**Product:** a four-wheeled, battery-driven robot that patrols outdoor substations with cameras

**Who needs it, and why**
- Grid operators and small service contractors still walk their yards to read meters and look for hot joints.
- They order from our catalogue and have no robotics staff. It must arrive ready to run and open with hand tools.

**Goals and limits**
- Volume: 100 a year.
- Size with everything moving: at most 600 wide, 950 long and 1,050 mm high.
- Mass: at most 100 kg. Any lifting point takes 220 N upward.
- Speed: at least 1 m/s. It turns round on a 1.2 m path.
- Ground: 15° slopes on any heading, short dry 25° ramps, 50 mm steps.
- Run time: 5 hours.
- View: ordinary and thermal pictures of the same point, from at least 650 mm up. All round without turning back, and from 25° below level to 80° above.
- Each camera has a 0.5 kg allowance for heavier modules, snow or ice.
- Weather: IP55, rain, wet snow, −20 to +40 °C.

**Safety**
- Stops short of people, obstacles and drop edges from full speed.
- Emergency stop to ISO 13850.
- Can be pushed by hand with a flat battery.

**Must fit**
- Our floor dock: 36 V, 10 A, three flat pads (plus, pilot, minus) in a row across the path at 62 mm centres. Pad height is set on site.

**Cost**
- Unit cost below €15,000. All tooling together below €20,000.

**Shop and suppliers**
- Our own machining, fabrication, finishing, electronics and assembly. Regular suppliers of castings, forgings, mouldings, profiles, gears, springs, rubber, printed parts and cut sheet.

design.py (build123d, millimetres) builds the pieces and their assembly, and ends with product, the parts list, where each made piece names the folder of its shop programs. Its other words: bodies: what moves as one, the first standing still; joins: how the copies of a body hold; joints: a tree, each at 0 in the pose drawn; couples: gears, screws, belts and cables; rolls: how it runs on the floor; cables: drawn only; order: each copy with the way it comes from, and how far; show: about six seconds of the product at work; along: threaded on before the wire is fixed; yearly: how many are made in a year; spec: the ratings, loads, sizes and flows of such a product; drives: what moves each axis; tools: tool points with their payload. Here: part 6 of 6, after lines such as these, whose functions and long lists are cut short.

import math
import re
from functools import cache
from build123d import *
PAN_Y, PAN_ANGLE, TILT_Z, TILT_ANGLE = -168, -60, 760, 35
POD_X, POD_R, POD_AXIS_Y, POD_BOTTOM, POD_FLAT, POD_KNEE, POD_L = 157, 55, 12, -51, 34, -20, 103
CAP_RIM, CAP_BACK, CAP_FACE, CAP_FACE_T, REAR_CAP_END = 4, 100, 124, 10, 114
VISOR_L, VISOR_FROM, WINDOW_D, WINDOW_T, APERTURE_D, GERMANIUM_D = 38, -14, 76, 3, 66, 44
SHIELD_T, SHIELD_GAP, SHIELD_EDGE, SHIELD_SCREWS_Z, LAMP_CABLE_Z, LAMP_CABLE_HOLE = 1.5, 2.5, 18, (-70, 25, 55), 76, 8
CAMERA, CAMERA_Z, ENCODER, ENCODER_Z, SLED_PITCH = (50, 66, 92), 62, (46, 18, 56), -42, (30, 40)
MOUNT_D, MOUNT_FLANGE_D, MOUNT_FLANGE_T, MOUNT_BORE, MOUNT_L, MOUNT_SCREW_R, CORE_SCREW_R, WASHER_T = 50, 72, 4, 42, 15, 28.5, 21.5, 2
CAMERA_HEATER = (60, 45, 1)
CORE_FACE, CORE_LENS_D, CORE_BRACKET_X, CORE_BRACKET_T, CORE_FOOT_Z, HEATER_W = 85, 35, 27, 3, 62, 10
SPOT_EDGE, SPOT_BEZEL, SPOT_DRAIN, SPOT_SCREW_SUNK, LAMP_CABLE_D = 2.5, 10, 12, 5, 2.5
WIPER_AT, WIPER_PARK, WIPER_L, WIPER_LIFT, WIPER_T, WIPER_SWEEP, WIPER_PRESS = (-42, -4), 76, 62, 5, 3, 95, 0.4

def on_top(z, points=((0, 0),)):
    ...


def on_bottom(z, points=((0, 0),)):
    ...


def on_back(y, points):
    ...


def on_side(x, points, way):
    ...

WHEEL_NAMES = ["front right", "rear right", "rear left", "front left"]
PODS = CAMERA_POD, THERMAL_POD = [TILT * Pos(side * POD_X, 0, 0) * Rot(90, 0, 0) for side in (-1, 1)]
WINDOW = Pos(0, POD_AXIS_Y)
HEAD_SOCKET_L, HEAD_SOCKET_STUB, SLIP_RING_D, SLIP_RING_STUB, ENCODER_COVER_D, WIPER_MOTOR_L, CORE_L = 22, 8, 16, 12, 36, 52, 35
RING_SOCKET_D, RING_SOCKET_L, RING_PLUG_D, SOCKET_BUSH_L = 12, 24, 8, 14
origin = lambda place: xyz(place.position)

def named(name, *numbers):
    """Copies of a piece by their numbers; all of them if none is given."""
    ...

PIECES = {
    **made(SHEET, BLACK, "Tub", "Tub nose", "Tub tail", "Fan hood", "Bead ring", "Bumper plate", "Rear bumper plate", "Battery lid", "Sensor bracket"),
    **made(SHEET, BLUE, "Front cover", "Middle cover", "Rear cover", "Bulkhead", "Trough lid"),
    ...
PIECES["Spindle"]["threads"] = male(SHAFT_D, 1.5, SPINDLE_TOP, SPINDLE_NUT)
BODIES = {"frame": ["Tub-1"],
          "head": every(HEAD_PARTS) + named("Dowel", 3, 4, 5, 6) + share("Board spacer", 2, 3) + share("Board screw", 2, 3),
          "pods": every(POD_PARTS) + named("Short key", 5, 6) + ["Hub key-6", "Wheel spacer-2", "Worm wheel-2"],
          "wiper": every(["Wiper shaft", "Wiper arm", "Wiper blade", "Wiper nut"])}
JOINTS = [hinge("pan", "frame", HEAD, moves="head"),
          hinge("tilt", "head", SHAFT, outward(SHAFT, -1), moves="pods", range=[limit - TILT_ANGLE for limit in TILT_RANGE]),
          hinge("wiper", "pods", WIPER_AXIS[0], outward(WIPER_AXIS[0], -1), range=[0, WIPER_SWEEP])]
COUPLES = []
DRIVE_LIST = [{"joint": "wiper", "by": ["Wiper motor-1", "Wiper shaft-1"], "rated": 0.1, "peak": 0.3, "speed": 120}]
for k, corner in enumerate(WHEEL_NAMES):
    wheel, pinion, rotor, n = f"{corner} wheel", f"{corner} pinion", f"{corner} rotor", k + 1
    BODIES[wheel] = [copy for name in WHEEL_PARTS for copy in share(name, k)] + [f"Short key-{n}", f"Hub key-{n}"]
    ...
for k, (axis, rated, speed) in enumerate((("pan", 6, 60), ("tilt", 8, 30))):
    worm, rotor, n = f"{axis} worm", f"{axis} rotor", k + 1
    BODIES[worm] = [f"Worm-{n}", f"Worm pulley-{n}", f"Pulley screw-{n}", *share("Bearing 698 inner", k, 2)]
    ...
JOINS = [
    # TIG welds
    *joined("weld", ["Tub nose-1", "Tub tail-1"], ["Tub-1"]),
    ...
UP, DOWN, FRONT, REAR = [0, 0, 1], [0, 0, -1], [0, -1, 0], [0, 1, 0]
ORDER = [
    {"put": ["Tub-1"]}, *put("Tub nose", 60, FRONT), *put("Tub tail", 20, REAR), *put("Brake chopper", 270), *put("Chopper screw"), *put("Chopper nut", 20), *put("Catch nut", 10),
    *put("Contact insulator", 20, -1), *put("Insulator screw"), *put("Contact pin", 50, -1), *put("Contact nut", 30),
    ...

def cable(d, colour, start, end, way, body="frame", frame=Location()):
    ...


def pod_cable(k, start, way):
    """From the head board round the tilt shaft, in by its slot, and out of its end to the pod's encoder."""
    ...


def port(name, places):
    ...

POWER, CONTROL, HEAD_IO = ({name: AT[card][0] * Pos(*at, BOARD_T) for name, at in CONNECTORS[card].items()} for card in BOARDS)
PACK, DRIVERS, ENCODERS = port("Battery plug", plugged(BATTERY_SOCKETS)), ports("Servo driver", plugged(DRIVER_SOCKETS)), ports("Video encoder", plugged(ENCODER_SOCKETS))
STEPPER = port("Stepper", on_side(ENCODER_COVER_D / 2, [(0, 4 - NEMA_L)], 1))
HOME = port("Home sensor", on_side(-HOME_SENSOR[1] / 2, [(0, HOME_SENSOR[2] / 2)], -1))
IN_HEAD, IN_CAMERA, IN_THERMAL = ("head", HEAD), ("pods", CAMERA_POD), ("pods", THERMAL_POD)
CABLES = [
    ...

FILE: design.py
    # Up the spindle to the slip ring, and in the head
    cable(6, "black", *port("Head socket", on_top(HEAD_SOCKET_STUB)), *port("Ring socket", on_bottom(-RING_SOCKET_L)), []),
    cable(5, "black", *port("Slip ring", on_side(SLIP_RING_D / 2, [(0, 14)], 1)), HEAD_IO["slip ring"], [22, (35, -16, -5), 38], *IN_HEAD),
    cable(4, "orange", HEAD_IO["pan motor"], STEPPER[0], [9, (8, 24, 33), 8], *IN_HEAD),
    cable(4, "orange", HEAD_IO["tilt motor"], STEPPER[1], [14, (44, -7, 39), 35], *IN_HEAD),
    cable(2.5, "grey", HEAD_IO["pan home"], HOME[0], [13, 14], *IN_HEAD),
    cable(2.5, "grey", HEAD_IO["tilt home"], HOME[1], [13, 16], *IN_HEAD),
    # Through the tilt shaft, and in the pods; the thin leads of lamp and heaters have two cores each
    pod_cable(0, HEAD_IO["camera pod"], [8, 17]),
    pod_cable(1, HEAD_IO["thermal pod"], [11, 18]),
    cable(3, "black", ENCODERS[0][1], *port("Zoom camera", on_bottom(CAMERA_Z - CAMERA[2] / 2, [(-POD_AXIS_Y, POD_R / 2)])), [19, 11], *IN_CAMERA),
    cable(4, "grey", ENCODERS[0][2], *port("Wiper motor", on_bottom(-WIPER_MOTOR_L)), [21, 30], *IN_CAMERA),
    cable(LAMP_CABLE_D, "red", ENCODERS[0][3], *port("Spot lamp", on_bottom(0, [(0, -4)])), [5, (8, 48, -2), (0, 48, LAMP_CABLE_Z), 10], *IN_CAMERA),
    cable(2.5, "red", ENCODERS[0][4], *port("Camera heater", on_top(CAMERA_HEATER[2], [(CAMERA_HEATER[0] / 2 - 5, 0)])), [8, (33, 6, 22), 9], *IN_CAMERA),
    cable(2.5, "red", ENCODERS[0][5], *port("Camera glass", on_bottom(0, [(3.5 - APERTURE_D / 2, 0)])), [7, (-27, 10, 18), 27], *IN_CAMERA),
    cable(3, "black", ENCODERS[1][1], *port("Thermal core", on_bottom(-CORE_L)), [11, 3], *IN_THERMAL),
    cable(2.5, "red", ENCODERS[1][3], *port("Band heater", on_back(MOUNT_D / 2 + 1, [(0, HEATER_W / 2)])), [8, 14], *IN_THERMAL),
]

product = {
    "name": "Substation inspection robot",
    "yearly": 100,
    "pieces": PIECES,
    "bodies": BODIES,
    "joins": JOINS,
    "joints": JOINTS,
    "couples": COUPLES,
    "drives": DRIVE_LIST,
    # It also turns on the spot, by driving its two sides opposite ways
    "rolls": {"along": [0, -1, 0], "wheels": [[f"{corner} wheel", f"Tyre-{k + 1}"] for k, corner in enumerate(WHEEL_NAMES)]},
    # The cameras are drawn; the payload is the allowance for heavier modules, snow and ice
    "tools": [{"on": "Camera cap-1", "at": origin(CAMERA_POD * WINDOW * Pos(0, 0, CAP_FACE)), "payload_kg": 0.5},
              {"on": "Thermal cap-1", "at": origin(THERMAL_POD * WINDOW * Pos(0, 0, CAP_FACE)), "payload_kg": 0.5}],
    "cables": CABLES,
    "order": ORDER,
    "show": [{"move": {"roll": 500, "pan": 60, "tilt": -TILT_ANGLE}, "seconds": 1.4},
             {"move": {"pan": 130, "tilt": 30}, "seconds": 2.2},
             {"move": {"wiper": WIPER_SWEEP}, "seconds": 0.8},
             {"move": {"roll": 0, "pan": 0, "tilt": 0, "wiper": 0}, "seconds": 2.2}],
    "spec": {"grams": 80000, "size": [520, 824, 928], "volts": 36, "ip": 55, "run_hours": 5, "hot": {"Band heater-1": 35, "Camera heater-1": 35, "Camera glass-1": 35},
             "loads": [{"on": handle, "newtons": 220, "way": UP} for handle in named("Handle")] + [{"joint": "front right wheel", "newton_metres": 46}]},
}
